We need a walk-behind machine for our glazing crews. It should pick up panes by vacuum, carry them across an open building site and hold them in the frame while people fix them. Today that takes six people with hand cups, or a crane booked days ahead. Plan on 60 machines a year. Sites are wet, muddy and uneven, with no mains in reach during the day. Count on 20 panes a day, then an overnight charge from a 230 V socket. No exhaust, because many jobs end indoors.

It has to take a 600 kg pane close in, with the pane's centre up to 2.4 m high, and 300 kg with another 900 mm of forward reach, centre up to 3.2 m. Panes arrive upright on racks or, up to 300 kg, lying flat on the ground. A few of that weight end up flat overhead under canopies. The crew must be able to turn a pane in its own plane, and to correct it sideways by 80 mm in all without driving again. Windows up to 130 kg must also travel edge-on beside the machine, along narrow passages.

Lifting head aside, keep it within 1 m wide, with 100 mm under the belly and no more than 1,200 kg in all, because it moves between sites on a trailer. Empty, it should do 3.5 km/h and climb a 15% ramp. With a pane on, it has to work on ground sloping up to 2.5 degrees. If a pump, a hose or the power fails, the pane must stay up and the crew must be warned. The operator has to be able to stand next to the pane while placing it.

---

## Where 600 kg wants to tip the machine

The pane hangs ahead of the front wheels, so forward tipping sets the layout. Sideways tipping comes next, because the machine is narrow. Every fault must leave the pane held.

| Choice | Taken | Alternative, and why it loses |
|---|---|---|
| Mast position | Boom pivot 1,635 mm behind the front axle | Pivot over the axle: the same boom puts the pane 2.44 m ahead, 1,460 kg·m instead of 480 |
| Forward balance | Steel ballast over the rear wheels | Front outriggers: they would stand where the pane has to go |
| Reach | Two telescopic stages | One stage: 1,000 mm out of a 1,433 mm outer tube leaves 433 mm of overlap |
| Power | Battery-driven hydraulics | Electric screws: more exposed motors in the mud, and a separate load cell; oil pressure already gives the load |
| Sideways correction | Chassis slides on the front axle | Slide at the head: adds mass at the longest lever |

With the boom in and level, the cups stand 1,865 + 570 − 1,635 = 800 mm ahead of the axle. The pane's moment is 600 × 0.80 = 480 kg·m. Twelve 20 mm plates of about 26 kg, centred about 1.7 m behind the axle, give 530 kg·m. The rest of the machine balances the boom and head.

Sideways, two legs swing out through 100 degrees. Their rollers run about 35 mm above the floor and catch a tip; screw feet prop the machine when it stands. I estimate tipping slopes of 16 degrees with legs out and 7.9 with legs folded, at 600 kg. With legs folded the boom must stay below 20 degrees.

## A boom that grows by a metre

Three S355 box tubes with 5 mm walls nest on acetal pads: 120 × 140, 100 × 120 and 80 × 100 mm. Right out, they still overlap by 753 and 610 mm. A 340 kg pane puts 340 × 9.81 × 2.10 m = 7.0 kN·m on the outer mouth, which the tail pads, about 0.65 m behind the mouth pads, hold with 7.0 / 0.65 = 11 kN. A single stage would leave 0.33 m between them and need 21 kN.

The inner tube bends most with the boom in: 600 × 9.81 × 1.055 m = 6.2 kN·m over 46 cm³, about 135 MPa from the pane alone.

Two cylinders lie head to tail on top. Sequence valves run the first stage right out before the second starts.

## From the floor to overhead

The head needs about half a turn of tilt. A cylinder acting directly on a crank loses its lever towards both ends of such a range. So the cylinder pushes a rocker, and two curved links turn the head through 170 degrees.

A vertical pin lets the head swing 90 degrees each way. A sprung 20 mm bolt, 80 mm from that pin, locks it in double shear. Swung aside, the cups lie 35 mm outside the front tyre, as long as the axle is centred. A full 50 mm shift would put the tyre 15 mm into the pane. So a new switch must see the axle centred; if it does not, the sounder must warn and the drive stop as soon as the bolt is drawn. That switch still needs a place at the axle and an input on the control board, whose plug for the chassis sensors is full. While the head is unlocked or aside, the controller must lock the side shift; the switch at the bolt tells it when.

## What each axis needs and gets

| Axis | Needs | Has |
|---|---|---|
| Lift, 63/35 cylinder | 600 × 9.81 × 2.44 m = 14.4 kN·m, plus the boom; estimated peak 123 bar | 62 kN × 0.49 m = 30.6 kN·m at 200 bar |
| Tilt, 63/30 cylinder | 2.77 kN·m at the low end of its range | 3.16 kN·m there |
| Telescope, 50/30 cylinders | 600 × 9.81 × sin 55° = 4.8 kN, plus booms and friction | 25 kN |
| Rotation, worm slewing drive | Pane gripped 100 mm off centre: 590 N·m | 700 N·m, self-locking |
| Side shift, 32/20 cylinder | 1,600 kg at a friction of 0.2: 3.1 kN | 9.8 kN |
| Travel, 24 V transaxle | 1,600 kg on 2.5° with 5% rolling drag: 1,470 N | 350 N·m / 0.22 m = 1,590 N |

The slewing ring sees 600 × 9.81 × 0.37 m = 2.2 kN·m of tilting against a rated 6. The motor brake holds 20 × 50 / 0.22 = 4,500 N at the tyres.

## Holding the glass

Four 390 mm cups sit on an H-shaped yoke. Each is rated at 300 kg upright at 60% vacuum. Two circuits, each with its own pump, check valve, tank and switch, serve two opposite cups each. One circuit alone is therefore rated for 600 kg upright.

With 600 kg flat, a cup's 1.47 kN bends its 40 mm bar at the pin hole: 1.47 × 375 / 4.5 cm³ = about 120 MPa, and twice that on one circuit. The cups can be pinned at three distances from the beam to suit smaller panes.

## Sliding sideways, steering by hand

The axle hangs on two chromed 40 mm shafts that run in bushed tubes through the chassis nose. The shift is 50 mm each way. With the tiller turned to 90 degrees, the rear wheels roll sideways and do not hold the tail back. The rear pair steers on a post in two taper roller bearings, packed with grease between lip seals.

## Making sixty a year

Sixty machines do not justify moulds or casting patterns, so the structure is cut, bent, turned and welded.

| Pieces | Material | Process, and what it asks |
|---|---|---|
| Chassis, mast, nose | S355 plate | Laser, bend, weld, powder coat; bosses sit in cut holes, bush seats are bored after welding and masked |
| Boom tubes | S355 box tube | Sawn, drilled; pads faced to suit the measured tubes |
| Tilt links, swing bracket, yoke | S355 | Laser or saw, weld, zinc |
| Covers, battery box | DC01 sheet | Laser, bend, powder coat |
| Ballast | S235, 20 mm | Laser, with a hand slot |
| Hinge pins with welded flags | 42CrMo4, flags S355 | Turned, ground, preheated for the weld, zinc |
| Guide shafts | Hardened shaft steel | Turned, ground, 25 µm hard chrome |
| Pads, leg rollers | Acetal | Milled or turned |
| Control board | FR4 | Etched and populated |

Cylinders, transaxle, tyres, slewing drive, cups, pumps, power pack and valves are bought.

## Oil, vacuum and wires

A 3 l/min pack gives 50 cm³/s over 31 cm², so the lift cylinder extends at 16 mm/s and the boom rises at about 1.8 degrees a second. Holding valves sit on the cylinders that carry load, so no oil hose supports the pane. Two transducers in the lift cylinder's valve block feed the load limiter.

Oil, vacuum and cable run along the boom and through an energy chain to the nose. A rotary union takes vacuum across the rotation. A radio receiver lets the operator stand at the pane.

## Building and servicing it

Weld, bore and coat first. Then fit the legs, front axle, steering and equipment, and the ballast before anything overhangs. Boom, head and yoke follow with their hoses, then the covers. Knobs free the deck lid, four screws the battery lid. Ballast plates come off two studs a side.

## Check against the brief

| Target | Verdict |
|---|---|
| 600 kg, centre at 2.4 m | Height met: 2.77 m, legs out. Weight missed until the yoke carries eight cups: four allow only 300 kg |
| 300 kg, 900 mm further, 3.2 m | Partly met, legs out: 340 kg, 1,000 mm further with the boom level, and 3.59 m high with it fully up. Missed together: at 3.2 m the boom stands at 42°, and the extra metre gives only 740 mm forward. The second stage needs 210 mm more stroke, as 900 / cos 42° = 1,210 mm; inner tube and load chart must follow |
| Upright from racks | Reach met for centres from 0.79 m up: boom in and 16° down, the yoke's middle stands at 1,175 + 152 − 514 − 22 = 791 mm. Weight as in the first row |
| 300 kg flat from the ground | Partly met: right out and 16° down, the cups reach the floor. Gripped at its centre, a pane longer than about 1.9 m fore and aft meets the front tyres. The longer stage adds about 0.4 m; does the buyer expect still longer ones? |
| 300 kg flat overhead | Met with the boom at least 13° up and legs out |
| Turn in plane | Met: half a turn each way |
| 80 mm sideways | Met: 100 mm |
| 130 kg edge-on | Load met: 150 kg with legs folded and the boom level or lower; 300 kg with legs out. Travel missed until a switch sees the axle centred |
| Width 1 m | Met: 900 mm, about 950 fully shifted |
| 100 mm clearance | Met: about 125 mm, under the folded screw feet |
| 1,200 kg | Estimated 1,000 kg; to be weighed |
| 3.5 km/h, 15% ramp | Speed met: 4 km/h. Ramp to be tested: with 5% rolling drag it needs about 1,940 N, above the rated 1,590 N but below the 3,600 N peak |
| Pane on 2.5° | To be tested in mud: tipping is estimated at 7.3° or more, and the drive has 1,590 N for 1,470 N. Above 3° the limiter is to warn and allow only lowering, drawing in and creeping |
| 20 panes, overnight charge | To be tested: 24 V × 110 Ah = 2.6 kWh leaves at most 130 Wh a pane, about four minutes of the power pack at 83 A with nothing else running. Lead batteries give less at that current and wear out early if emptied daily, so the energy a pane takes must be worked out, and larger batteries fitted if it is too much; 110 Ah at 12 A takes over 9 h |
| Pane held, crew warned | To be tested: the oil valves hold without power, and if one vacuum circuit loses a hose the other is rated for 600 kg upright. How long a circuit holds with its pump stopped depends on leakage. The sounder has its own 9 V cell |
| No exhaust | Met: battery-driven |
| Operator at the pane | Met: the radio receiver on board is bought as a set with its hand transmitter, which has a lever for each of the five movements, a vacuum release and a stop button |
| Mud and wet | Machine sealed and drained, but packed mud will rub the front tyres until they have scrapers; to be tested. Grip on wet glass not shown: the cup maker must give the upright rating for it, and the load chart must follow before release |

Trade-offs I accept, save where something must change:

- One vacuum circuit holds 600 kg with no reserve. If site rules ask for double on each circuit, the chart drops to 300 kg. The trade does ask for it, so the yoke must carry eight cups, four a circuit: 4 × 300 = 2 × 600 kg. Their weight calls for new tipping sums, and for a new one on the tilt cylinder, whose margin is only 3.16 / 2.77 = 1.14.
- The head is 1.23 m across its cups at full spread, even with the beam upright.
- A 16.5 mm spacer behind the tilt cylinder's piston ends upward tilt 11 degrees early. In those degrees the yoke could hit the linkage unless its beam stayed within 40 degrees of square to the boom, and nothing senses this. The price is that a pane lies flat overhead only with the boom at least 13° up.
- The same spacer spares the links. Without it, 600 kg at full tilt and full lift would load them to an estimated 310 MPa, where S355 leaves a margin of only 1.15. With it they keep 59 mm of lever on the head instead of 35, so they see at most 310 × 35 / 59 = 184 MPa.
- The tyres run 10 mm from the axle carriers, so packed mud will rub. That I can't accept on muddy sites: each front tyre needs a scraper, which isn't in the model yet.
- The software for the limiter and for the side shift's lock is still to be written.

## Not yet fit to hang glass from

The model that follows has neither the eight-cup yoke, nor the switch that sees the axle centred, nor the longer second stage, nor the tyre scrapers. The first two hold up release, because without them a pane could fall or break. So do the unwritten software for the limiter and the side shift's lock, and the missing cup rating for wet glass. The scrapers must be in before the machine works in mud. The longer stage does not hold up release, but the 3.2 m target stays missed until it is in.

design.py (build123d, millimetres) builds the pieces and their assembly, and ends with product, the parts list, where each made piece names the folder of its shop programs. Its other words: bodies: what moves as one, the first standing still; joins: how the copies of a body hold; joints: a tree, each at 0 in the pose drawn; stops: copies that meet at the end of a range; loops: pins that close a linkage; rolls: how it runs on the floor; springs: their two ends; order: each copy with the way it comes from, and how far; show: about six seconds of the product at work; along: threaded on before the wire is fixed; yearly: how many are made in a year; spec: the ratings, loads, sizes and flows of such a product; drives: what moves each axis; tools: tool points with their payload; harnesses: wires and cables with their ends, holds and runs, cut to length. Part 1 of 6:

FILE: design.py
"""Electro-hydraulic outdoor glazing robot, 600 kg, 24 V. x runs from the front axle to the tiller, z is up, the left side is -y."""

import contextlib
import functools
import math
from collections import namedtuple

from build123d import *


X, Y, Z = Vector(1, 0, 0), Vector(0, 1, 0), Vector(0, 0, 1)
SIDES = {"left": -1, "right": 1}
BASE = (Align.CENTER, Align.CENTER, Align.MIN)
HUNG = (Align.CENTER, Align.CENTER, Align.MAX)
RUNNING_PLAY = 0.04  # f7 shafts in composite bushes
WELD_PLAY = 0.4  # round a boss in its cut hole
LEAD_IN = 1
CLEAR = {4: 4.5, 5: 5.5, 6: 6.6, 8: 9, 10: 11, 12: 13.5, 16: 17.5}  # ISO 273, medium
PITCH = {3: 0.5, 4: 0.7, 5: 0.8, 6: 1, 8: 1.25, 10: 1.5, 12: 1.75, 16: 2}
FINE_PITCH = 1.5
SUNK_HEAD, COUNTERSINK = {12: 26.88, 16: 33.6}, {12: 28, 16: 36}  # ISO 10642, 90 degrees
BUSH_SEAT = {25: 28, 30: 34, 35: 39, 40: 44}  # H7 for wrapped bushes, ISO 3547; these come oversize and are drawn as pressed in
RING_PRESS, CUP_PRESS = 0.015, 0.04  # interference of a ball bearing's outer ring and of a taper bearing's cup; both are shut in axially
PIN_HOLE = 10.2  # for 10 mm clevis pins and cross bolts
THRUST_T, DOWEL_D, DOG_D = 1.5, 8, 10
TUBE_CORNER = 6
CABLE_CLIP, SMALL_CLIP, MEDIUM_CLIP, LARGE_CLIP = 8, 14, 19, 32
G_QUARTER, G_PITCH = 13.16, 1.337  # ISO 228 G1/4

# Wheels
TYRE_R, TYRE_W = 220, 216
TREAD_BLOCKS, TREAD_DEEP, TREAD_SLANT = 44, 8, 25
RIM_R, RIM_LIP_R, RIM_W, RIM_T = 101, 115, 172, 3  # 8 inch rim
DISC_OFFSET, DISC_T = 30, 4
WHEEL_PCD, WHEEL_BOLTS, WHEEL_SPIGOT = 112, 5, 66
HUB_FLANGE_D, HUB_FLANGE_T = 140, 14
WHEELBASE, FRONT_Y, REAR_Y = 1800, 342, 145

# Tub and deck
FLOOR_Z, FLOOR_T = 155, 6
BELLY_Z = FLOOR_Z - FLOOR_T
TUB_Y, TUB_T, TUB_TOP, TUB_FRONT, GUSSET_X = 320, 6, 300, 310, 255
TAPER_X, NECK_X, NECK_Y, NECK_END = 1255, 1385, 150, (1475, 1508)
BULKHEAD_X, BULKHEAD_T = (315, 635), 6
LEG_RIB_X, DRAINS_X = 425, (475, 700, 1240, 1350)  # the last drain lies inside the mast's foot
BRACE_T, BRACE_FRONT, BRACE_R, BRACE_HORN_Y, BRACE_HORN_X = 12, 1215, 70, 280, (1050, 900)
LASHING_AT = (285, 312)
LEAD_WAY, LEAD_WAY_D = (292, 205), 12  # for the leg switches' leads
BULKHEAD_WAYS, WAY_D = [(-70, 270), (70, 270)], 60
DECK_Z, DECK_LEDGE, DECK_LID_T, SHEET = 522, 3, 3, 2
DECK_END = 1389
DECK_T, DECK_FLANGE, DECK_FLANGE_END, DECK_KEY_WAY = 3, 32, 1215, 9
TAB_W, TAB_L, TAB_T = 30, 36, 6
DECK_KNOB_X, DECK_KNOB_ALONG = 1045, 115
HOSE_NOTCH_X, HOSE_NOTCH_R, LOOM_WAY_AT, LOOM_WAY = 1215, 30, (1340, 68), (70, 36)
RAIL_Y, RAIL_Z, RAIL_W, RAIL_T = -30, 325, 20, 5

# Battery box
BOX_FRONT, BOX_REAR, BOX_Y, BOX_Z, BOX_TOP = 310, 643, 373, 345, 728
BOX_MID = (BOX_FRONT + BOX_REAR) / 2
BOX_LID_DROP, BOX_LID_PLAY, BOX_LID_SCREW_Y, BOX_LID_SCREW_Z = 32, 1, 130, 714
LID_BAND_Z, LID_SHIM_T = (680, 706), 0.8
BOX_SCREWS = [(x, s * 250) for x in (BULKHEAD_X[0] + BULKHEAD_T / 2 + TAB_L / 2, BULKHEAD_X[1] - BULKHEAD_T / 2 - TAB_L / 2) for s in (-1, 1)]
HANDLE_Y, HANDLE_SPAN = -230, 180
LID_HOOK_AT, LID_HOOK_SIZE = (365, -320), (175, 24)
CASE_AT, CASE_SIZE, CASE_SCREW = (470, 60), (250, 330, 42), 120
BATTERY_SIZE, BATTERY_X, BATTERY_Y, POST_AT = (172, 330, 215), 440, 172, (50, 120)
TIE_ROD_Y, TIE_ROD_L, BATTERY_BAR_T = 352, 240, 6
MAST_WAY, MAST_WAY_Z = (150, 70), -800  # hose way
GROMMET_AT, GROMMET_HOLE = (40, 440), 60
ISOLATOR_AT, INLET_AT, FUSE_AT, CHARGE_FUSE_AT, BUSBAR_AT, PANEL_SCREW = (580, 640), (580, 400), (200, 510), (200, 640), (170, 425), 26
VENT_SLOT, VENT_Z, EARTH_AT = (110, 8), (395, 415, 655, 675), (552, 275)  # 17 cm2 in and out for the charging gas, EN 62485
CHARGER_AT, CHARGER_SCREW = (582, 130), 70
CONTROLLER_AT, CONTROLLER_SCREW = (-220, 395), 60
CONTACTOR_AT, CONTACTOR_SCREW = (-75, 405), 20

# Units under the deck
PACK_AT, PACK_SCREW = (885, 183), 41
VACUUM_Y, PUMP_X, PUMP_SCREW, TANK_X, TANK_L, TANK_SCREW, VACUUM_H = (-225, -110), 760, 85, 1020, 200, 120, 58
LEVEL_AT = (1060, 30)
SHELF_X, SHELF_Z, SHELF_T, SHELF_SCREW, SHELF_SCREW_Z = 1070, 342, 3, 120, 318
CONTROL_AT, CONTROL_SIZE, CONTROL_LID_H, CONTROL_WALL = (1040, -207), (300, 200, 112), 20, 3
CONTROL_FEET, CONTROL_LID_SCREWS = ([(sx * x, sy * y) for sx in (-1, 1) for sy in (-1, 1)] for x, y in ((90, 50), (141, 91)))
BOARD_AT, BOARD_SIZE, BOARD_T = (0, -10, 18), (260, 140), 1.6  # in its box
BOARD_HOLES = [(x, y) for x in (-124, 0, 124) for y in (-64, 64)] + [(116, 0)]
CELL_AT, CELL_HOLES = (62, -46), [(12.3, -17.6), (25.8, 4.7), (39.3, -17.6)]  # holder for a 9 V cell, IEC 6LR61
# Plugs along the board's side and along its end: place, and width of the cables in the seal
SIDE_PLUGS = {"J1": (-104, 7), "J2": (-70, 9), "J3": (-34, 7), "J10": (-6, 12), "J8": (22, 6), "J7": (56, 12.5)}
END_PLUGS = {"J9": (54, 10), "J6": (38, 6), "J5": (18, 8.2), "J4": (-18, 13.5)}
ENTRY_Z, ENTRY_H, ENTRY_RIM = 90, 20, 5
RECEIVER_ALONG, RECEIVER_Z, RECEIVER_SIZE, RECEIVER_SCREW = 88, 412, (135, 190, 42), 70

# Nose, side shift and front axle
NOSE_Y, NOSE_T, NOSE_FRONT, NOSE_TOP, NOSE_R, NOSE_UNDER, NOSE_ROOT = 155, 8, -145, 584, 198, 295, 235
HOOD_SCREW_Y, HOOD_BAR_Z, HOOD_BAR_X, HOOD_BAR_T = 110, 320, 280, 6
SHIFT = 50  # each way
GUIDES, GUIDE_D, GUIDE_PLAY = [(-90, 345), (90, 345)], 40, 0.1  # f7 over the chrome
GUIDE_TUBE_D, GUIDE_TUBE_BORE, GUIDE_TUBE_L, GUIDE_SEAT_L = 60, 43, 2 * NOSE_Y + 4, 52
WIPER_OD, WIPER_W, WIPER_CASE = 50, 10, 7
CARRIER_Y, CARRIER_T, AXLE_PAD_T = 209, 15, 16  # nothing stands out of a carrier beside the tyre, which runs 10 clear
SHIFT_AT, SHIFT_SCREW = (0, 385), 27
AXLE_BOLTS = [(x, TYRE_R + z) for x in (-82, 82) for z in (-28, 28)]
MOTOR_OFFSET = 147

# Mast, tail and ballast
PIVOT = (1635, 1175)
MAST_LEAN, MAST_HALF, MAST_Y, MAST_T = 15, 90, 58, 8
MAST_FRONT_T, MAST_BACK_T, WEB_INSET, MAST_HEEL = 10, 6, 4, 60
PIVOT_D, PIVOT_BOSS_D = 35, 60
LIFT_FOOT, LIFT_LUG_T, LIFT_LUG_R = (1381, 753), 15, 32
TAIL_UNDER, TAIL_TOP, TAIL_END, TAIL_Y, TAIL_T = 475, 679, 2078, 100, 5
TAIL_TONGUE_Z, TAIL_DRAIN_D = 590, 20
BALLAST_Y, BALLAST_T, BALLAST_PLATES, OUTER_PLATES = 225, 20, 6, 3
ARCH_Z = 468
ARCH_RELIEF = 25  # the inner plates are cut back for the steered tyres
BALLAST_STUDS, BALLAST_STUD_D = [(1650, 596), (1955, 596)], 30
HAND_SLOT_AT, HAND_SLOT = (1747, 652), (155, 26)
GUARD_FROM, GUARD_TO, GUARD_DEEP = -440, -265, 68  # along the mast, from the pivot
MAST_CLIP = -225
PANEL_Y, PANEL_T, GAUGE_ROWS, STOP_ROW = 102, 3, (-290, -350), -225

# Steering
STEER = 90
HOUSING_D, HOUSING_BORE, HOUSING_Z, HOUSING_SEATS = 95, 73, (463, 687), (520, 630)  # the cups sit 30 from the welds
TAPER_BORE, TAPER_OD, TAPER_W, TAPER_CUP_W = 40, 80, 19.75, 16  # bearing 30208
LOWER_BORE, LOWER_W, LOWER_CUP_W = 50, 20, 15.5  # bearing 32010 X
POST_FILLET, POST_WAIST_D, POST_WAIST_Z = 1, 49, (524, 610)
SEAL_OD, SEAL_W, SEAL_PRESS = 82, 10, 0.2
POST_FOOT_D, POST_FOOT_Z, POST_STEP_Z, POST_TOP_D, POST_TOP_Z = 60, 180, 670, 30, 780
REAR_AXLE_D, JOURNAL_D, JOURNAL_Y, AXLE_END = 40, 25, (105, 172), 199
BALL_OD, BALL_W = 52, 15  # bearing 6205
TILLER_HUB_D, TILLER_HUB_TOP, TILLER_BOLT_Z, TILLER_T = 50, 790, 753, 4
TILLER_TOP = [(1765, 790), (1968, 797, 55), (2095, 1035, 190), (2300, 1047)]
TILLER_UNDER = [(1765, 716), (2030, 725, 120), (2150, 975, 110), (2322, 983)]
TILLER_HEAD_AT, TILLER_HEAD_SCREWS, TILLER_ENTRY_D = (2300, 1014), (-47, -15), 16
KEY_AT, KEY_BOSS_D = (-35, 0, 36), 18
STOP_DISC_R, STOP_DISC_Z, STOP_DISC_T, STOP_R, STOP_PEG_D = 135, 689, 6, 100, 20

# Legs
LEG_HINGE, LEG_SWING = (365, 375, 252), 100
LEG_RAKE, LEG_CANT, LEG_DIP = 1, 6, 4  # the hinge leans forward and outward and the tube dips from it, so the roller is lowest at the out stop
LEG_W, LEG_H, LEG_WALL, LEG_START, LEG_L = 50, 60, 4, 20, 885
LEG_BOSS_D, LEG_BOSS_H, LEG_LUG_T = 60, 74, 10
LEG_GAP = LEG_BOSS_H / 2 + THRUST_T + 0.1
LEG_WEB_X = LEG_BOSS_D / 2 + 0.7
FOOT_X, FOOT_LEAN, FOOT_NUT_D, FOOT_NUT_L = 810, 10, 25, 76
ROLLER_D, ROLLER_L, ROLLER_AXLE_D, LEG_END_T = 100, 76, 25, 8
LEG_LOCK_R, LEG_LOCK_LEAD, LEG_LOCK_RIM, LEG_PLATE_T = 75, 35, 22, 12  # the bolt stands so far from the hinge, and so many degrees outboard of the tube
LEG_SLEEVE_D, LEG_SLEEVE_L, LEG_SLEEVE_CAP, LEG_ARM_Z = 36, 82, 6, -28
LEG_BOLT_L, LEG_BOLT_PLAY, LEG_LOCK_TRAVEL = 60, 0.3, 22
LEG_SPRING_WIRE, LEG_SPRING_COILS, LEG_SPRING_FREE = 1.4, 6, 48

# Boom: x along it from above the pivot, z from its centre line
BOOM_RISE, BOOM_ABOVE, LIFT_RANGE = 2, 170, (-18, 53)  # 16 degrees down, where the cups reach the floor and the cylinder closes, to 55 up
Section = namedtuple("Section", "w h wall r front rear")
OUTER = Section(120, 140, 5, 8, -1333, 100)
MIDDLE = Section(100, 120, 5, 8, -1960, -560)
INNER = Section(80, 100, 5, 8, -2128, -950)
SLIDE_ONE, SLIDE_TWO = (-580, 20), (0, 400)
PAD_T, PAD_SPIGOT, PAD_BACK, PAD_PITCH = 4.7, 20, 45, 90  # pads are faced to suit the measured tubes
WIDE_PAD, NARROW_PAD = (section.w - 2 * section.r for section in (MIDDLE, INNER))  # they bear beside the tubes' webs
MOUTH_PAD_L, MOUTH_FLANGE_T, MOUTH_SCREW = 60, 8, 9
COLLAR_T, COLLAR_RIM = 15, 18
EAR_T, BOOM_CAP_T = 12, 3
LIFT_EYE, DOUBLER_T = (-970, -135), 8
TELE_Y, TELE_Z, TELE_ANCHOR, TELE_NOSE, TELE_BARREL_END = 31, 120, -450, -2060, -1086
TELE_TUBE, TELE_BORE, TELE_ROD, TELE_PIN, TELE_EYE_W, TELE_NECK = 60, 50, 30, 20, 16, 40
PUSH_PORTS, PULL_PORTS, LINK_PIPE_D, LINK_PIPE_BEND = (-1915, -1115), (-1860, -1160), 8, 16
BARREL_TIE_T, BARREL_SCREWS = 20, [(-16, 17), (16, 17)]
PIPE_D, PIPE_WALL, PIPE_BEND, PIPE_PITCH, CLAMP_H = 12, 1.5, 30, 29, 15
PIPE_Y = -OUTER.w / 2 - CLAMP_H
PIPE_Z = [k * PIPE_PITCH for k in range(3)]
PIPE_FRONT, PIPE_REAR = -1245, -10
PIPE_STAGGER = (0, 55, 0)  # no two unions stand side by side: room for two 22 mm spanners
PORT_PITCH = 36
TRIPLE_CLAMPS, TAIL_CLAMP, DRAIN_END = (-1145, -640), -55, (10, 97)
TRAY_X, TRAY_Y, TRAY_Z, TRAY_LIP = (-1290, -20), (-157, -97), -50, 26
TRAY_BRACKETS, TRAY_BRACKET_T, TRAY_CLIP_Y = (-1250, -940, -630, -330), 6, -95
CHAIN_Y, CHAIN_END, CHAIN_TOP, CHAIN_BRACKET_T = -127, -1590, 211, 4
CHAIN_W, CHAIN_H, CHAIN_WALL, CHAIN_PITCH, CHAIN_BEND_X, CHAIN_SCREW, CHAIN_RISER = 50, 40, 4, 46, -462, 19, 9
ANCHOR_DOUBLER_X, ANCHOR_DOUBLER_T, SOUNDER_AT = (-520, -350), 10, (-385, 25)
ANCHOR_SEAT = OUTER.h / 2 + ANCHOR_DOUBLER_T

# Nose and head: x and z from the tilt pin
TILT_PIN, TILT_PIN_D, HEAD_DIP, TILT_RANGE = (-2445, -12), 30, 6.5, (-86, 84)
ROCKER_FOOT, ROCKER_TOP, TILT_FOOT, CRANK = (215, -10), (150, 350), (920, 330), (-95, 82)
LINK_PIN_D, LINK_R, LINK_BOW, LINK_T, LINK_Y = 25, 26, 35, 10, 16.5
CHEEK_T, ROCKER_T, ROCKER_Y = 12, 12, 27
ROCKER_BOSS_D, TILT_BOSS_D = 40, 50
NOSE_TIE, NOSE_TIE_D = (-1990, 222), 25
END_PLATE_T, END_PLATE_WELD, END_PLATE_DRAIN_D, END_PLATE_DRAIN_Z = 6, 4, 8, -35
VALVE_AT, VALVE_SIZE, VALVE_SCREWS = (-1670, 355), (140, 60, 110), [(-1725, 325), (-1615, 325)]
NOSE_CLAMP, NOSE_COUPLING = (-2265, 28), (-2065, -40)
SLANT_CLAMP, PIPE_SLANT = (-1950, 258), 25
SWING_X, SWING_PIN_D, SWING_HEAD_D, SWING_Z, SWING_LUG_T, SWING_LUG_R = -85, 30, 40, (-80, 22), 12, 27
SECTOR_R, SECTOR_T, SECTOR_Z, SECTOR_LOBE, INDEX_R, TILT_PLATE_NOSE = 102, 15, 6, 55, 80, 15
LOCK_D, LOCK_SHANK_D, LOCK_TAIL_D, LOCK_PLAY, LOCK_HEAD_L, LOCK_TRAVEL, LOCK_LUG_T = 20, 14, 10, 0.5, 52, 30, 12
LOCK_COLLAR_D, LOCK_COLLAR_T, SWITCH_SPACER_T = 40, 10, 20
SWING_GUSSET_Y, SWING_GUSSET_T, SWING_GUSSET_TIP, SWING_GUSSET_H = 22, 10, 30, 42
SENSOR_SIZE, SENSOR_SCREW, HEAD_SENSOR, BOOM_SENSOR = (28, 40, 14), 14, (-83, -24), (125, -58)
SWITCH_SIZE, SWITCH_SCREW, SWING_SWITCH, REACH_SWITCH = (20, 28, 16), 9, (-47, 0), (-473, 28)
ROTATOR_Z, ROTATOR_D, ROTATOR_PCD, ROTATOR_BOLTS, ROTATOR_BORE = -22, 204, 176, 6, 136
BACK_PLATE_X, BACK_PLATE_T, ROTATOR_H, HUB_PLATE_T = -190, 12, 68, 10
WORM_Y = -118
UNION_INLET, UNION_SCREW, UNION_DOG, UNION_OUTLETS = 46, 24, (0, 54), [(y, z) for y in (-34, 34) for z in (-46, 46)]
FLAG_T, FLAG_REACH, FLAG_SPIGOT, CRANK_FLAG = 5, 32, 16, 20

# Yoke: x from the hub plate's back, y along the beam, z along the cross bars
YOKE_TURN = -51
BEAM, BEAM_HALF, YOKE_WALL = 60, 690, 4
BEAM_END_T, BEAM_END_WELD, BEAM_DRAIN_AT = 4, 3, 18
SLEEVE, SLEEVE_WALL, SLEEVE_L, HOLDER_L = 50, 4.5, 120, 80
BAR, BAR_Y, BAR_HALF, MIDDLE_BAR_HALF, BAR_PIN_Z = 40, 645, 462, 565, 45
BAR_SEATED = (SLEEVE - BAR) / 2 - SLEEVE_WALL  # a knob moves its bar this far, to the far wall
CUP_STEP, CUP_SETTINGS = 100, 3
BAR_X = -HUB_PLATE_T - BEAM - SLEEVE / 2
STEM_D, STEM_COLLAR_D, STEM_GUIDE_D, STEM_GUIDE_L, STEM_TRAVEL, STEM_REACH = 25, 30, 44, 70, 25, 115
CUP_Y, CUP_Z = BAR_Y - SLEEVE / 2 - STEM_GUIDE_D / 2, 420
CUP_D, CUP_PLATE_D, CUP_NIPPLE = 390, 280, 60

# Pin-ended cylinders
Ram = namedtuple("Ram", "bore rod tube closed stroke pin eye_w neck base piston")
LIFT_RAM = Ram(63, 35, 75, 710, 560, 30, 35, 35, 16, 32)
TILT_RAM = Ram(63, 30, 73, 530, 410, 25, 32, 26, 12, 26)
TILT_SPACER = 16.5  # behind the tilt piston: it ends upward tilt before the yoke can meet the linkage
EYE_ROOM = 6  # from the gland to the rod's eye, closed


def sin(degrees):
    return math.sin(math.radians(degrees))


def cos(degrees):
    return math.cos(math.radians(degrees))


def xz(point, y=0):
    return Vector(point[0], y, point[1])


def at(point, z=Z, x=None):
    """A place whose z axis points along z."""
    return Location(Plane(origin=point, z_dir=z, x_dir=x or (Y if abs(Vector(z).normalized().X) > 0.9 else X)))


def spot(frame, *point):
    return (frame * Pos(*point)).position


def heading(frame, way):
    return spot(frame, way) - frame.position


def aimed(start, end):
    """A frame at start with x toward end, y to the left and z on its upper side."""
    way = (end - start).normalized()
    return at(start, way.cross(-Y), way)


def mast_x(z, off):
    """x at height z of the line that lies off behind the mast's centre line."""
    return PIVOT[0] + ((z - PIVOT[1]) * sin(MAST_LEAN) + off) / cos(MAST_LEAN)


def mast_along(z, off):
    """How far along the mast that line meets height z."""
    return (z - PIVOT[1] + off * sin(MAST_LEAN)) / cos(MAST_LEAN)


def on_slant(x, side):
    """A point of the upper (1) or lower (-1) rotator pipe, where they run down the nose."""
    return (x, SLANT_CLAMP[1] + ((x - SLANT_CLAMP[0]) * sin(PIPE_SLANT) + side * PIPE_PITCH / 2) / cos(PIPE_SLANT))


def on_nose(point):
    return (TILT_PIN[0] + point[0], TILT_PIN[1] + point[1])


MAST = Pos(xz(PIVOT)) * Rot(0, MAST_LEAN, 0)
BOOM = Pos(xz(PIVOT)) * Rot(0, BOOM_RISE, 0) * Pos(0, 0, BOOM_ABOVE)
NOSE = BOOM * Pos(xz(TILT_PIN))
HEAD = NOSE * Rot(0, -HEAD_DIP, 0)
ROTATOR = HEAD * Pos(BACK_PLATE_X - BACK_PLATE_T, 0, ROTATOR_Z)
YOKE = ROTATOR * Pos(-ROTATOR_H, 0, 0) * Rot(YOKE_TURN, 0, 0)
LEG = {s: Pos(LEG_HINGE[0], s * LEG_HINGE[1], LEG_HINGE[2]) * Rot(0, -LEG_RAKE, 0) * Rot(-s * LEG_CANT, 0, 0) for s in (-1, 1)}
LIFT_TOP, KNEE, CRANK_PIN = spot(BOOM, xz(LIFT_EYE)), spot(NOSE, xz(ROCKER_TOP)), spot(HEAD, xz(CRANK))
LIFT, TILT, LINK = aimed(xz(LIFT_FOOT), LIFT_TOP), aimed(spot(NOSE, xz(TILT_FOOT)), KNEE), aimed(KNEE, CRANK_PIN)
LIFT_OUT = (LIFT_TOP - LIFT.position).length - LIFT_RAM.closed
TILT_OUT = (KNEE - TILT.position).length - TILT_RAM.closed
LINK_L = (CRANK_PIN - KNEE).length
DECK_Y = TUB_Y - DECK_LEDGE
DECK_PATH = [(BOX_REAR + 1, DECK_Y), (TAPER_X - 1.5, DECK_Y), (DECK_END, NECK_Y - 10), (DECK_END, MAST_Y)]
DRAIN_PATH = [(PIPE_FRONT, PIPE_Z[2]), (-155, PIPE_Z[2]), (-95, DRAIN_END[1]), DRAIN_END]
ROTATOR_PATHS = [[(-1730, on_slant(top, s)[1]), on_slant(top, s), on_slant(knee, s), (drop, ledge), (drop, NOSE_CLAMP[1] + s * PIPE_PITCH / 2), (tip, NOSE_CLAMP[1] + s * PIPE_PITCH / 2), (tip, -45)]
                 for s, top, knee, drop, ledge, tip in ((1, -1790, -2010, -2143, 215, -2368), (-1, -1800, -2002, -2114, 191, -2330))]
PUSH_SPAN, PULL_SPAN = (math.hypot(b - a, 2 * TELE_Y) for a, b in (PUSH_PORTS, PULL_PORTS))
PUSH_PATH = [(0, 0), (0, 44), (PUSH_SPAN, 44), (PUSH_SPAN, 0)]
PULL_PATH = [(0, 0), (0, 33), (PULL_SPAN, 33), (PULL_SPAN, 0)]


def on_taper(side, along, z):
    """A place on the outside of the deck's slanted wall; its z axis points out and its x axis lies level."""
    a, b = (Vector(x, side * y, z) for x, y in DECK_PATH[1:3])
    way = (b - a).normalized()
    return at(a + way * along, Z.cross(way) * side, way * -side)


# Sketch and feature helpers


def rounded_path(corners, closed):
    """Lines through corners (x, y) or (x, y, radius)."""
    points, stops = [Vector(*c[:2]) for c in corners], []
    for k, corner in enumerate(corners):
        here = points[k]
        if len(corner) < 3:
            stops.append([here])
            continue
        a, b = (points[k - 1] - here).normalized(), (points[(k + 1) % len(points)] - here).normalized()
        half = a.get_angle(b) / 2
        reach = corner[2] * cos(half) / sin(half)
        stops.append([here + a * reach, here + (a + b).normalized() * (corner[2] / sin(half) - corner[2]), here + b * reach])
    edges = []
    for k, stop in enumerate(stops):
        if len(stop) == 3:
            edges.append(Edge.make_three_point_arc(*stop))
        following = stops[(k + 1) % len(stops)][0]
        if (closed or k + 1 < len(stops)) and (following - stop[-1]).length > 1e-6:
            edges.append(Edge.make_line(stop[-1], following))
    return Wire(edges)


def upward(wire):
    face = Face(wire)
    return face if face.normal_at().Z > 0 else -face


def outline(*corners, mode=Mode.ADD):
    """A polygon with rounded corners, in the open sketch."""
    add(upward(rounded_path(corners, True)), mode=mode)


def both_sides(*corners):
    """The corners of one side, and those of the other side of y = 0."""
    return [*corners, *((c[0], -c[1], *c[2:]) for c in reversed(corners))]


def wrap(*circles):
    """The outline that runs anticlockwise round circles (x, y, radius); a negative radius is a hollow, 0 a corner."""
    lines = []
    for a, b in zip(circles, circles[1:] + circles[:1]):
        span = Vector(b[0] - a[0], b[1] - a[1])
        along, lean = span.normalized(), (a[2] - b[2]) / span.length
        normal = along * lean + along.cross(Z) * math.sqrt(1 - lean * lean)
        lines.append((Vector(*a[:2]) + normal * a[2], Vector(*b[:2]) + normal * b[2]))
    edges = []
    for (start, end), (following, _) in zip(lines, lines[1:] + lines[:1]):
        edges.append(Edge.make_line(start, end))
        if (following - end).length > 1e-6:
            edges.append(Edge.make_tangent_arc(end, end - start, following))
    add(upward(Wire(edges)))


def bent_strip(corners, t, radius=None):
    """The section of bent sheet, t thick to the left of the corners. Bends have that inner radius, or the corner's own."""
    points = [Vector(*c[:2]) for c in corners]
    lefts = [Z.cross((b - a).normalized()) for a, b in zip(points, points[1:])]
    near, far = [corners[0]], [tuple(points[0] + lefts[0] * t)[:2]]
    for corner, point, a, b in zip(corners[1:], points[1:], lefts, lefts[1:]):
        inward = a.cross(b).Z * t > 0
        r = corner[2] if len(corner) > 2 else radius + abs(t) * inward
        near.append((*corner[:2], r))
        far.append((*tuple(point + (a + b) * (t / (1 + a.dot(b))))[:2], r - abs(t) if inward else r + abs(t)))
    outline(*near, corners[-1], tuple(points[-1] + lefts[-1] * t)[:2], *reversed(far))


def holes(d, *points):
    with Locations(*points):
        Circle(d / 2, mode=Mode.SUBTRACT)


def circle_of(pcd, count, start=0):
    return [(pcd / 2 * cos(start + 360 * k / count), pcd / 2 * sin(start + 360 * k / count)) for k in range(count)]


def pair(centre, dx=0, dy=0):
    return [(centre[0] + s * dx, centre[1] + s * dy) for s in (-1, 1)]


def rod(d, length, start=(0, 0, 0), way=Z, mode=Mode.ADD):
    """A round boss from start along way, in the open part."""
    with Locations(at(start, way)):
        Cylinder(d / 2, length, align=BASE, mode=mode)


def bore(d, length, start=(0, 0, 0), way=Z):
    rod(d, length, start, way, Mode.SUBTRACT)


def drilled(d, depth, start, way):
    """A blind hole that ends in the drill's point."""
    bore(d, depth, start, way)
    with Locations(at(Vector(start) + way * depth, way)):
        Cone(d / 2, 0, 0.3 * d, align=BASE, mode=Mode.SUBTRACT)


def tapped(d, depth, start, way):
    bore(d, depth, start, way)
    drilled(round(d - PITCH[d] + 0.01, 1), depth + 3 * PITCH[d], start, way)


def block(x, y, z, r=0, mode=Mode.ADD):
    """A block between two values of x, y and z, with edges rounded by r."""
    solid = Solid.make_box(x[1] - x[0], y[1] - y[0], z[1] - z[0], Plane(origin=(x[0], y[0], z[0])))
    add(solid.fillet(r, solid.edges()) if r else solid, mode=mode)


def hexagon(flats, height, start=(0, 0, 0), way=Z, mode=Mode.ADD):
    corners = Wire.make_polygon(circle_of(flats / cos(30), 6))
    add(Solid.extrude(Face(corners), Z * height).moved(at(start, way)), mode=mode)


def socket(size, mouth, out, row):
    """The shroud of a socket for a plug of size (along its row, thick, deep)."""
    with Locations(at(mouth, out, row)):
        Box(size[0] + 5, size[1] + 5, size[2] + 2, align=HUNG)
        Box(size[0] + 0.6, size[1] + 0.6, size[2], align=HUNG, mode=Mode.SUBTRACT)
        Box(1, 6, size[2], align=HUNG)  # key


def stud(d, seat, way):
    """A terminal stud on its pad, with room for a lug under its nut."""
    rod(2.2 * d, 6, Vector(seat) - way * 6, way)
    rod(d, 2 * d, seat, way)
    hexagon(1.6 * d, 0.8 * d, Vector(seat) + way * 4, way)


def sleeve(outer, inner, length, lead=LEAD_IN / 2):
    """A ring on z = 0 with its four edges chamfered."""
    with BuildPart() as ring:
        Cylinder(outer / 2, length, align=BASE)
        bore(inner, length)
        if lead:
            chamfer(ring.edges().filter_by(GeomType.CIRCLE), lead)
    return ring.part


def hollow_section(w, h, wall, r):
    RectangleRounded(w, h, r)
    RectangleRounded(w - 2 * wall, h - 2 * wall, r - wall, mode=Mode.SUBTRACT)


def flat_bar(length, width, t):
    with BuildPart() as bar:
        with BuildSketch():
            Rectangle(length, width)
        extrude(amount=t / 2, both=True)
    return bar.part


# The parts list
PIECES = {}
S355, S235, DC01, PIN_STEEL, ACETAL = "structural steel S355", "mild steel S235", "steel DC01", "alloy steel 42CrMo4", "acetal (POM)"
GREY, RED, ZINC, BLACK = "#b4b7ba paint", "#dc1428 paint", "zinc steel", "black plastic"


def made(name, material=S355, finish=GREY, **more):
    PIECES[name] = {"folder": name.lower().replace(" ", "_"), "material": material, "finish": finish, **more}
    return functools.cache


def bought(name, sold_as, material=None, finish=None, grams=None, **more):
    PIECES[name] = {"bought": sold_as, **{k: v for k, v in dict(material=material, finish=finish, grams=grams).items() if v}, **more}
    return functools.cache


def thread(d, start, way, length, male=False, pitch=None):
    return {"male": male, "d": d, "pitch": pitch or PITCH[d], "from": list(Vector(start)), "to": list(Vector(start) + way * length)}


# Chassis


@made("Floor")
def make_floor():
    with BuildPart() as floor:
        with BuildSketch():
            outline(*both_sides((TUB_FRONT, TUB_Y - 2), (TAPER_X - 1, TUB_Y - 2), (NECK_X - 1, NECK_Y - 2), (NECK_END[0] - 15, NECK_Y - 2)))
            holes(CLEAR[10], *pair(PACK_AT, dy=PACK_SCREW))
            holes(4, *pair(LEVEL_AT, SENSOR_SCREW))
            holes(12, *[(x, 0) for x in DRAINS_X])  # rain drains
            for y in VACUUM_Y:
                holes(6, *pair((PUMP_X, y), PUMP_SCREW), *pair((TANK_X, y), TANK_SCREW, 30))
        extrude(amount=FLOOR_T)
    return floor.part


@made("Right tub side")
def make_right_tub_side():
    with BuildPart() as side:
        with BuildSketch():
            bent_strip([(GUSSET_X, TUB_Y), (TAPER_X, TUB_Y), (NECK_X, NECK_Y), (NECK_END[1], NECK_Y)], -TUB_T, 15)
        extrude(amount=BOX_Z)
        with BuildSketch(Plane.XZ):
            outline((TUB_FRONT, FLOOR_Z), (NECK_END[0], FLOOR_Z), (NECK_END[1], TUB_TOP), (BOX_REAR, TUB_TOP), (BOX_REAR, BOX_Z), (GUSSET_X + 20, BOX_Z, 10), (GUSSET_X, 290, 10), (TUB_FRONT, 235, 20))
        extrude(amount=-TUB_Y - 1, mode=Mode.INTERSECT)
        bore(CLEAR[12], TUB_T, xz(LASHING_AT, TUB_Y), -Y)
    return side.part


@made("Left tub side")
def make_left_tub_side():
    return mirror(make_right_tub_side(), Plane.XZ)


@made("Bulkhead")
def make_bulkhead():
    with BuildPart() as bulkhead:
        with BuildSketch(Plane.YZ):
            with Locations((0, (FLOOR_Z + BOX_Z) / 2)):
                Rectangle(2 * (TUB_Y - TUB_T), BOX_Z - FLOOR_Z)
            holes(WAY_D, *BULKHEAD_WAYS)
            holes(LEAD_WAY_D, *pair((0, LEAD_WAY[1]), LEAD_WAY[0]))
        extrude(amount=BULKHEAD_T / 2, both=True)
    return bulkhead.part


@made("Keel")
def make_keel():
    return flat_bar(BULKHEAD_X[1] - BULKHEAD_X[0] - BULKHEAD_T, BOX_Z - FLOOR_Z, BULKHEAD_T)


KEEL_FACE = NOSE_Y + (BULKHEAD_T - NOSE_T) / 2


@made("Leg rib")
def make_leg_rib():  # backs the leg's bracket
    with BuildPart() as rib:
        with BuildSketch(Plane.YZ):
            outline((KEEL_FACE, FLOOR_Z), (TUB_Y - TUB_T, FLOOR_Z), (TUB_Y - TUB_T, BOX_Z), (KEEL_FACE, BOX_Z))
            holes(LEAD_WAY_D, LEAD_WAY)
        extrude(amount=BULKHEAD_T / 2, both=True)
    return rib.part


@made("Mast brace")
def make_mast_brace():
    """The cross member ahead of the mast. It ties the tub's sides together where they turn in, and with the floor it hands them the mast's moment."""
    side, neck, under = TUB_Y - TUB_T, NECK_Y - TUB_T, TUB_TOP - BRACE_T
    toe, heel = mast_x(under, -MAST_HALF), mast_x(under, MAST_HEEL)
    with BuildPart() as brace:
        with BuildSketch():
            outline(*both_sides((BRACE_FRONT, BRACE_HORN_Y, BRACE_R), (BRACE_HORN_X[0], BRACE_HORN_Y, 100), (BRACE_HORN_X[1], side - 8), (BRACE_HORN_X[1], side),
                                (TAPER_X - 3, side, 16), (NECK_X - 3, neck, 20), (heel, neck), (heel, MAST_Y), (toe, MAST_Y)))
        extrude(amount=BRACE_T / 2, both=True)
    return brace.part


@made("Nose side")
def make_nose_side():
    root = BULKHEAD_X[0] - BULKHEAD_T / 2
    with BuildPart() as side:
        with BuildSketch(Plane.XZ):
            outline((NOSE_FRONT, NOSE_UNDER), (NOSE_ROOT, NOSE_UNDER, 30), (NOSE_ROOT + 25, FLOOR_Z), (root, FLOOR_Z), (root, BOX_Z - 2), (BOX_FRONT - 3, BOX_Z - 2), (BOX_FRONT - 3, NOSE_TOP), (NOSE_FRONT, NOSE_TOP, NOSE_R))
            holes(GUIDE_TUBE_D + WELD_PLAY, *GUIDES)
            holes(24, SHIFT_AT)
            holes(8, *pair(SHIFT_AT, SHIFT_SCREW, SHIFT_SCREW), *pair(SHIFT_AT, SHIFT_SCREW, -SHIFT_SCREW))
        extrude(amount=NOSE_T / 2, both=True)
    return side.part


def guide_tube(wiper_seat):
    with BuildPart() as tube:
        add(sleeve(GUIDE_TUBE_D, GUIDE_TUBE_BORE, GUIDE_TUBE_L, 0))
        bore(wiper_seat, WIPER_W)
        bore(wiper_seat, WIPER_W, (0, 0, GUIDE_TUBE_L), -Z)
        ends = tube.edges().filter_by(GeomType.CIRCLE).group_by(Axis.Z)
        chamfer((ends[0] + ends[-1]).group_by(SortBy.RADIUS)[0], (WIPER_OD - wiper_seat + LEAD_IN) / 2)
        chamfer(tube.edges().filter_by(GeomType.CIRCLE).group_by(SortBy.RADIUS)[-1], LEAD_IN)
    return tube.part


@made("Guide tube")
def make_guide_tube():  # runs through both nose sides; the seats for its bushes and wipers are bored once the nose is welded
    with BuildPart() as tube:
        add(guide_tube(WIPER_OD))
        bore(BUSH_SEAT[GUIDE_D], GUIDE_SEAT_L)
        bore(BUSH_SEAT[GUIDE_D], GUIDE_SEAT_L, (0, 0, GUIDE_TUBE_L), -Z)
    return tube.part


@made("Hood bar")
def make_hood_bar():
    with BuildPart() as bar:
        with BuildSketch():
            Rectangle(2 * (NOSE_Y - NOSE_T), 30)
            holes(6, *pair((0, 0), HOOD_SCREW_Y))
        extrude(amount=-HOOD_BAR_T)
    return bar.part


@made("Hood", DC01)
def make_hood():
    with BuildPart() as hood:
        with BuildSketch(Plane.XZ):
            bent_strip([(NOSE_FRONT, NOSE_UNDER), (NOSE_FRONT, NOSE_TOP), (BOX_FRONT - 3, NOSE_TOP)], SHEET, NOSE_R - 1)
        extrude(amount=NOSE_Y, both=True)
        for y in (-HOOD_SCREW_Y, HOOD_SCREW_Y):
            bore(CLEAR[6], SHEET, (NOSE_FRONT, y, HOOD_BAR_Z), -X)
            bore(CLEAR[6], SHEET, (HOOD_BAR_X, y, NOSE_TOP))
    return hood.part


@made("Mast cheek")
def make_mast_cheek():
    with BuildPart() as cheek:
        with BuildSketch(Plane.XZ):
            wrap((mast_x(FLOOR_Z, -MAST_HALF), FLOOR_Z, 0), (mast_x(FLOOR_Z, MAST_HEEL), FLOOR_Z, 0), (mast_x(TAIL_UNDER, MAST_HEEL), TAIL_UNDER, 0), (TAIL_END, TAIL_UNDER, 0),
                 (TAIL_END - 12, TAIL_TOP - 12, 12), (mast_x(TAIL_TOP, MAST_HALF), TAIL_TOP, 0), (*PIVOT, MAST_HALF))
            holes(PIVOT_BOSS_D + WELD_PLAY, PIVOT)
            holes(BALLAST_STUD_D + WELD_PLAY, *BALLAST_STUDS)
        extrude(amount=MAST_T / 2, both=True)
    return cheek.part


@made("Mast front")
def make_mast_front():
    foot = mast_along(FLOOR_Z, WEB_INSET + MAST_FRONT_T - MAST_HALF)
    with BuildPart() as web:
        with BuildSketch(Plane.YZ):
            Rectangle(2 * (MAST_Y - MAST_T), -foot, align=(Align.CENTER, Align.MAX))
            with Locations((0, MAST_WAY_Z)):
                SlotOverall(*MAST_WAY, rotation=90, mode=Mode.SUBTRACT)
        extrude(amount=MAST_FRONT_T)
    return web.part


@made("Mast back")
def make_mast_back():
    with BuildPart() as web:
        with BuildSketch(Plane.YZ):
            Rectangle(2 * (MAST_Y - MAST_T), -mast_along(TAIL_UNDER, MAST_HALF - WEB_INSET), align=(Align.CENTER, Align.MAX))
            with Locations((0, (GUARD_FROM + GUARD_TO) / 2 - 25)):
                SlotOverall(200, 66, rotation=90, mode=Mode.SUBTRACT)  # hose way
            holes(6, (clip_reach(LARGE_CLIP) - 15, MAST_CLIP))
        extrude(amount=-MAST_BACK_T)
    return web.part


@made("Hose guard", DC01)
def make_hose_guard():
    half = MAST_Y - MAST_T - 4
    with BuildPart() as guard:
        with BuildSketch():
            bent_strip([(0, -half), (GUARD_DEEP, -half), (GUARD_DEEP, half), (0, half)], SHEET, SHEET)
        extrude(amount=GUARD_TO - GUARD_FROM)
    return guard.part


@made("Gauge panel", S235)
def make_gauge_panel():
    with BuildPart() as panel:
        with BuildSketch(Plane.YZ):
            outline((MAST_Y, GAUGE_ROWS[1] - 35), (PANEL_Y + 35, GAUGE_ROWS[1] - 35, 15), (PANEL_Y + 35, STOP_ROW + 35, 15), (MAST_Y, STOP_ROW + 35))
            holes(13.5, *[(PANEL_Y, z) for z in GAUGE_ROWS])
            holes(22.3, (PANEL_Y, STOP_ROW))  # IEC 60947-5-1
        extrude(amount=-PANEL_T)
    return panel.part


@made("Pivot boss")
def make_pivot_boss():
    return sleeve(PIVOT_BOSS_D, BUSH_SEAT[PIVOT_D], OUTER.w - 1)


@made("Lift foot lug")
def make_lift_foot_lug():
    with BuildPart() as lug:
        with BuildSketch(Plane.XZ):
            wrap((*LIFT_FOOT, LIFT_LUG_R), *[(mast_x(z, WEB_INSET - MAST_HALF), z, 0) for z in (LIFT_FOOT[1] - 105, LIFT_FOOT[1] + 45)])
            holes(LIFT_RAM.pin, LIFT_FOOT)
            holes(8, (LIFT_FOOT[0], LIFT_FOOT[1] - FLAG_REACH))
        extrude(amount=LIFT_LUG_T / 2, both=True)
    return lug.part


@made("Tail wall")
def make_tail_wall():  # its tongue runs up between the cheeks, past the foot of the mast's back
    foot, step, top = mast_along(FLOOR_Z, MAST_HEEL + TAIL_T), mast_along(TUB_TOP, MAST_HEEL), mast_along(TAIL_UNDER - TUB_T, MAST_HEEL)
    tongue = [(along, MAST_Y - MAST_T) for along in (top, mast_along(TAIL_TONGUE_Z, MAST_HEEL))]
    with BuildPart() as wall:
        with BuildSketch(Plane.YZ):
            outline(*[(y, z) for z, y in both_sides((foot, NECK_Y - TUB_T), (step, NECK_Y - TUB_T), (step, MAST_Y), (top, MAST_Y), *tongue)])
        extrude(amount=TAIL_T)
    return wall.part


@made("Tail floor")
def make_tail_floor():
    with BuildPart() as floor:
        with BuildSketch():
            outline(*both_sides((mast_x(TAIL_UNDER, MAST_HEEL + TAIL_T), MAST_Y + 8), (TAIL_END, MAST_Y + 8)))
            holes(HOUSING_D + WELD_PLAY, (WHEELBASE, 0))
            holes(TAIL_DRAIN_D, (mast_x(TAIL_UNDER, MAST_HALF - WEB_INSET - MAST_BACK_T / 2), 0))  # rain drain, open to both sides of the mast's back
        extrude(amount=-TUB_T)
    return floor.part


@made("Tail plate")
def make_tail_plate():
    with BuildPart() as plate:
        with BuildSketch(Plane.XZ):
            bent_strip([(mast_x(TAIL_TOP + TAIL_T, MAST_HALF), TAIL_TOP), (TAIL_END, TAIL_TOP), (TAIL_END, TAIL_UNDER - TUB_T)], TAIL_T, 10)
        extrude(amount=TAIL_Y, both=True)
        bore(HOUSING_D + WELD_PLAY, TAIL_T, (WHEELBASE, 0, TAIL_TOP))
        bore(12 + WELD_PLAY, TAIL_T, (WHEELBASE + STOP_R, 0, TAIL_TOP))
    return plate.part


@made("Steering stop")
def make_steering_stop():
    with BuildPart() as peg:
        Cylinder(STOP_PEG_D / 2, 13, align=BASE)
        chamfer(peg.edges().filter_by(GeomType.CIRCLE).sort_by(Axis.Z)[-1], LEAD_IN)
        Cylinder(6, TAIL_T, align=HUNG)
    return peg.part


@made("Steering housing")
def make_steering_housing():
    length = HOUSING_Z[1] - HOUSING_Z[0]
    with BuildPart() as housing:
        Cylinder(HOUSING_D / 2, length, align=BASE)
        bore(HOUSING_BORE, length)
        for mouth, way, deep in ((0, Z, HOUSING_SEATS[0] - HOUSING_Z[0]), (length, -Z, HOUSING_Z[1] - HOUSING_SEATS[1])):
            bore(TAPER_OD - CUP_PRESS, deep, Z * mouth, way)
            bore(SEAL_OD, deep - TAPER_CUP_W - 1, Z * mouth, way)
        ends = housing.edges().filter_by(GeomType.CIRCLE).group_by(Axis.Z)
        chamfer(ends[0] + ends[-1], LEAD_IN)
    return housing.part


@made("Ballast stud")
def make_ballast_stud():
    length = 2 * BALLAST_Y - 2
    with BuildPart() as bar:
        Cylinder(BALLAST_STUD_D / 2, length, align=BASE)
        chamfer(bar.edges().filter_by(GeomType.CIRCLE), 2)
        tapped(12, 26, (0, 0, 0), Z)
        tapped(12, 26, (0, 0, length), -Z)
    return bar.part


@made("Ballast spacer")
def make_ballast_spacer():
    return sleeve(45, BALLAST_STUD_D + 0.5, BALLAST_Y - BALLAST_PLATES * BALLAST_T - MAST_Y)


def ballast_plate(relief):
    arch = [(1512 - relief, 310, 15), (1548 - relief, 408, 90), (1615 - relief, ARCH_Z, 40), (2020, ARCH_Z, 30), (2064, 402 + relief, 15)]
    with BuildPart() as plate:
        with BuildSketch(Plane.XZ):
            outline((1395, 310, 15), *arch, (2088, 402 + relief, 12), (2088, 684, 20), (1425, 684, 20), (1395, 536, 100))
            holes(BALLAST_STUD_D + 0.8, *BALLAST_STUDS)
            with Locations(HAND_SLOT_AT):
                SlotOverall(*HAND_SLOT, mode=Mode.SUBTRACT)
        extrude(amount=BALLAST_T / 2, both=True)
    return plate.part


@made("Ballast plate", S235, RED)
def make_ballast_plate():
    return ballast_plate(0)


@made("Inner ballast plate", S235, RED)
def make_inner_ballast_plate():
    return ballast_plate(ARCH_RELIEF)


@made("Screw tab")
def make_screw_tab():
    with BuildPart() as tab:
        with BuildSketch():
            Rectangle(TAB_L, TAB_W)
            holes(6, (0, 0))
        extrude(amount=-TAB_T)
    return tab.part


RAIL_X = (BULKHEAD_X[1] + BULKHEAD_T / 2, mast_x(RAIL_Z - RAIL_T, WEB_INSET - MAST_HALF))


@made("Cable rail")
def make_cable_rail():
    return flat_bar(RAIL_X[1] - RAIL_X[0], RAIL_W, RAIL_T)


DECK_KNOBS = [Pos(DECK_KNOB_X, s * (DECK_Y - DECK_T - TAB_L / 2), DECK_Z) for s in (-1, 1)] + [
    at(spot(wall, 0, 0, -DECK_T - TAB_L / 2), Z, heading(wall, Z)) for wall in (on_taper(s, DECK_KNOB_ALONG, DECK_Z) for s in (-1, 1))]

def deck_wall(side):
    """It is the upper edge of the chassis beam: a flange under the lid keeps it from buckling."""
    front, under_bend, top = DECK_PATH[0][0], DECK_Z - 3 * DECK_T, side * DECK_Y
    with BuildPart() as wall:
        with BuildSketch(Plane.XY.offset(TUB_TOP)):
            bent_strip([(x, side * y) for x, y in DECK_PATH], -side * DECK_T, DECK_T)
        extrude(amount=DECK_Z - TUB_TOP)
        block((front, DECK_FLANGE_END + 2 * DECK_T), (-TUB_Y, TUB_Y), (under_bend, DECK_Z), mode=Mode.SUBTRACT)  # with a bend relief
        with BuildSketch(Plane.YZ.offset(front)):
            bent_strip([(top, under_bend), (top, DECK_Z), (top - side * DECK_FLANGE, DECK_Z)], side * DECK_T, DECK_T)
        extrude(amount=DECK_FLANGE_END - front)
        bore(8.75, DECK_T, DECK_KNOBS[side > 0].position, -Z)
    return wall.part


@made("Right deck wall")
def make_right_deck_wall():
    return deck_wall(1)


@made("Left deck wall")
def make_left_deck_wall():
    receiver = on_taper(-1, RECEIVER_ALONG, RECEIVER_Z)
    with BuildPart() as wall:
        add(deck_wall(-1))
        for point in pair((SHELF_X, SHELF_SCREW_Z), SHELF_SCREW):
            bore(CLEAR[6], DECK_T, xz(point, -DECK_Y), Y)
        for x, y in CONTROL_LID_SCREWS[::2]:
            bore(DECK_KEY_WAY, DECK_T, (CONTROL_AT[0] + x, CONTROL_AT[1] + y, DECK_Z), -Z)  # for the screws of the control box's lid
        with Locations(receiver):
            Cylinder(20, 4 * DECK_T, mode=Mode.SUBTRACT)
        with Locations(*[receiver * Pos(0, s * RECEIVER_SCREW) for s in (-1, 1)]):
            Cylinder(CLEAR[6] / 2, 4 * DECK_T, mode=Mode.SUBTRACT)
    return wall.part


@made("Deck lid", DC01)
def make_deck_lid():
    with BuildPart() as lid:
        with BuildSketch():
            outline(*both_sides((*DECK_PATH[0], 3), (*DECK_PATH[1], 5), (*DECK_PATH[2], 5), (DECK_END, MAST_Y + 2, 3), (HOSE_NOTCH_X, MAST_Y + 2, HOSE_NOTCH_R)))
            with Locations(LOOM_WAY_AT):
                SlotOverall(*LOOM_WAY, rotation=90, mode=Mode.SUBTRACT)  # way to the gauge panel
            holes(7, *[knob.position - Z * DECK_Z for knob in DECK_KNOBS])
        extrude(amount=DECK_LID_T)
    return lid.part


@made("Board shelf", DC01, ZINC)
def make_board_shelf():
    wall, edge = DECK_T - DECK_Y, CONTROL_AT[1] + 75
    with BuildPart() as shelf:
        with BuildSketch(Plane.YZ):
            bent_strip([(wall, TUB_TOP + 5), (wall, SHELF_Z), (edge, SHELF_Z), (edge, SHELF_Z - 20)], -SHELF_T, SHELF_T)
        extrude(amount=SHELF_SCREW + 15, both=True)
        for x in (-SHELF_SCREW, SHELF_SCREW):
            bore(8.75, SHELF_T, (x, wall, SHELF_SCREW_Z), Y)
        for x, y in CONTROL_FEET:
            bore(CLEAR[6], SHELF_T, (CONTROL_AT[0] - SHELF_X + x, CONTROL_AT[1] + y, SHELF_Z), -Z)
    return shelf.part


@made("Control board", "FR4", "green")
def make_control_board():
    with BuildPart() as board:
        with BuildSketch():
            Rectangle(*BOARD_SIZE)
            holes(3.2, *BOARD_HOLES)
            holes(2.3, *[Vector(CELL_AT) + Vector(point) for point in CELL_HOLES])
        extrude(amount=BOARD_T)
    return board.part


# Battery box


@made("Box shell", DC01)
def make_box_shell():
    with BuildPart() as shell:
        with BuildSketch(Plane.YZ.offset(BOX_FRONT)):
            bent_strip([(-BOX_Y, BOX_TOP), (-BOX_Y, BOX_Z), (BOX_Y, BOX_Z), (BOX_Y, BOX_TOP)], SHEET, SHEET)
        extrude(amount=BOX_REAR - BOX_FRONT)
        with BuildSketch(Plane.XY.offset(BOX_Z)):
            with Locations(*BOX_SCREWS, *pair(CHARGER_AT, dy=CHARGER_SCREW)):
                Circle(CLEAR[6] / 2)
            with Locations(*pair((BATTERY_X, 0), dy=TIE_ROD_Y)):
                Circle(CLEAR[8] / 2)
        extrude(amount=SHEET, mode=Mode.SUBTRACT)
        with BuildSketch(Plane.XZ.offset(-BOX_Y)):
            with Locations(ISOLATOR_AT, INLET_AT):
                Circle(16)
            with Locations(*[(BATTERY_X, z) for z in VENT_Z]):
                SlotOverall(*VENT_SLOT)
            with Locations(*pair(ISOLATOR_AT, PANEL_SCREW), *pair(INLET_AT, PANEL_SCREW)):
                Circle(CLEAR[6] / 2)
        extrude(amount=SHEET, mode=Mode.SUBTRACT)
        bore(10, SHEET, (BOX_MID, -BOX_Y, 669), Y)
    return shell.part


def box_wall():
    with BuildPart() as wall:
        with BuildSketch(Plane.YZ):
            outline(*[(y, z, *r) for z, y, *r in both_sides((BOX_Z + SHEET, BOX_Y - SHEET, 3), (BOX_TOP, BOX_Y - SHEET))])
            holes(8.75, *pair((0, BOX_LID_SCREW_Z), BOX_LID_SCREW_Y))
        extrude(amount=SHEET)
    return wall.part


@made("Box front", DC01)
def make_box_front():
    return box_wall()


@made("Box back", DC01)
def make_box_back():
    with BuildPart() as wall:
        add(box_wall())
        with BuildSketch(Plane.YZ):
            with Locations(GROMMET_AT):
                Circle(GROMMET_HOLE / 2)
            with Locations(*pair(CONTROLLER_AT, CONTROLLER_SCREW), *pair(CONTACTOR_AT, dy=CONTACTOR_SCREW), *pair(FUSE_AT, PANEL_SCREW), *pair(CHARGE_FUSE_AT, PANEL_SCREW), *pair(BUSBAR_AT, PANEL_SCREW)):
                Circle(CLEAR[6] / 2)
        extrude(amount=SHEET, mode=Mode.SUBTRACT)
    return wall.part


LID_Z = BOX_TOP + 2 * SHEET
LID_HALF = [half + BOX_LID_PLAY + SHEET for half in (BOX_REAR - BOX_MID, BOX_Y)]


@made("Box lid", DC01)
def make_box_lid():
    (half_x, half_y), corner = LID_HALF, 2 * SHEET + 1
    with BuildPart() as lid:
        with BuildSketch(Plane.XZ):
            bent_strip([(-half_x, -BOX_LID_DROP - SHEET), (-half_x, 0), (half_x, 0), (half_x, -BOX_LID_DROP - SHEET)], -SHEET, SHEET)
        extrude(amount=half_y - corner, both=True)
        with BuildSketch(Plane.YZ):
            bent_strip([(-half_y, -BOX_LID_DROP - SHEET), (-half_y, 0), (half_y, 0), (half_y, -BOX_LID_DROP - SHEET)], -SHEET, SHEET)
        extrude(amount=half_x - corner, both=True)
        for y in (-BOX_LID_SCREW_Y, BOX_LID_SCREW_Y):
            bore(7, 2 * half_x, (-half_x, y, BOX_LID_SCREW_Z - LID_Z), X)
        for point in pair((0, HANDLE_Y), HANDLE_SPAN / 2) + pair((CASE_AT[0] - BOX_MID, CASE_AT[1]), dy=CASE_SCREW):
            bore(CLEAR[6], SHEET, (*point, 0), -Z)
    return lid.part


@made("Lid hook", DC01)
def make_lid_hook():
    """A rib that keeps small things from sliding off the lid; its notch takes a strap."""
    length, height = LID_HOOK_SIZE
    with BuildPart() as hook:
        with BuildSketch(Plane.XZ):
            outline((0, 0), (length - 25, 0), (length - 25, height / 2, 5), (length, height / 2, 3), (length, height, 5), (0, height, 20))
        extrude(amount=SHEET)
    return hook.part


@made("Lid band", DC01)
def make_lid_band():
    """Two of them, spot-welded round the lid's skirt, close its corners and throw the rain clear."""
    half_x, half_y = LID_HALF
    with BuildPart() as band:
        with BuildSketch():
            bent_strip([(half_x, half_y - 30), (half_x, half_y), (-half_x, half_y), (-half_x, 31 - half_y)], -SHEET, SHEET)
        extrude(amount=LID_BAND_Z[1] - LID_BAND_Z[0])
    return band.part


# Side shift


@made("Guide shaft", "hardened shaft steel", "chrome")
def make_guide_shaft():
    with BuildPart() as shaft:
        Cylinder((GUIDE_D - GUIDE_PLAY) / 2, 2 * CARRIER_Y, align=BASE)
        chamfer(shaft.edges().filter_by(GeomType.CIRCLE), LEAD_IN)
        tapped(16, 30, (0, 0, 0), Z)
        tapped(16, 30, (0, 0, 2 * CARRIER_Y), -Z)
    return shaft.part


@made("Axle carrier")
def make_axle_carrier():
    with BuildPart() as carrier:
        with BuildSketch(Plane.XZ):
            wrap((*AXLE_BOLTS[0], 20), (*AXLE_BOLTS[2], 20), (*GUIDES[1], 32), (*SHIFT_AT, 24), (*GUIDES[0], 32))
            with Locations((0, TYRE_R - 50)):
                SlotCenterToCenter(100, 58, rotation=90, mode=Mode.SUBTRACT)
            holes(CLEAR[16], *GUIDES)
            holes(CLEAR[12], SHIFT_AT, *AXLE_BOLTS)
        extrude(amount=CARRIER_T / 2, both=True)
        for d, points in ((16, GUIDES), (12, [SHIFT_AT])):
            with Locations(*[at(xz(point, CARRIER_T / 2), Y) for point in points]):
                CounterSinkHole(CLEAR[d] / 2, COUNTERSINK[d] / 2, CARRIER_T, 90)
    return carrier.part


# Steering and tiller


@made("Steering post", finish=ZINC)
def make_steering_post():
    foot, lower, waist, upper, stub = (d / 2 for d in (POST_FOOT_D, LOWER_BORE, POST_WAIST_D, TAPER_BORE, POST_TOP_D - 0.06))
    shoulder, start, end, step, top = (z - POST_FOOT_Z for z in (HOUSING_SEATS[0] - LOWER_W, *POST_WAIST_Z, POST_STEP_Z, POST_TOP_Z))
    with BuildPart() as post:
        with BuildSketch(Plane.XZ):
            outline((0, 0), (foot - LEAD_IN, 0), (foot, LEAD_IN), (foot, shoulder - LEAD_IN), (foot - LEAD_IN, shoulder), (lower, shoulder, POST_FILLET), (lower, start), (waist, start + 3),
                    (waist, end), (upper, end + 15), (upper, step - LEAD_IN), (upper - LEAD_IN, step), (stub, step), (stub, top - LEAD_IN), (stub - LEAD_IN, top), (0, top))  # the upper seat ends in M40 x 1.5
        revolve(axis=Axis.Z)
        bore(REAR_AXLE_D, POST_FOOT_D, (0, -POST_FOOT_D / 2, TYRE_R - POST_FOOT_Z), Y)
        bore(PIN_HOLE, POST_TOP_D, (0, -POST_TOP_D / 2, TILLER_BOLT_Z - POST_FOOT_Z), Y)
    return post.part
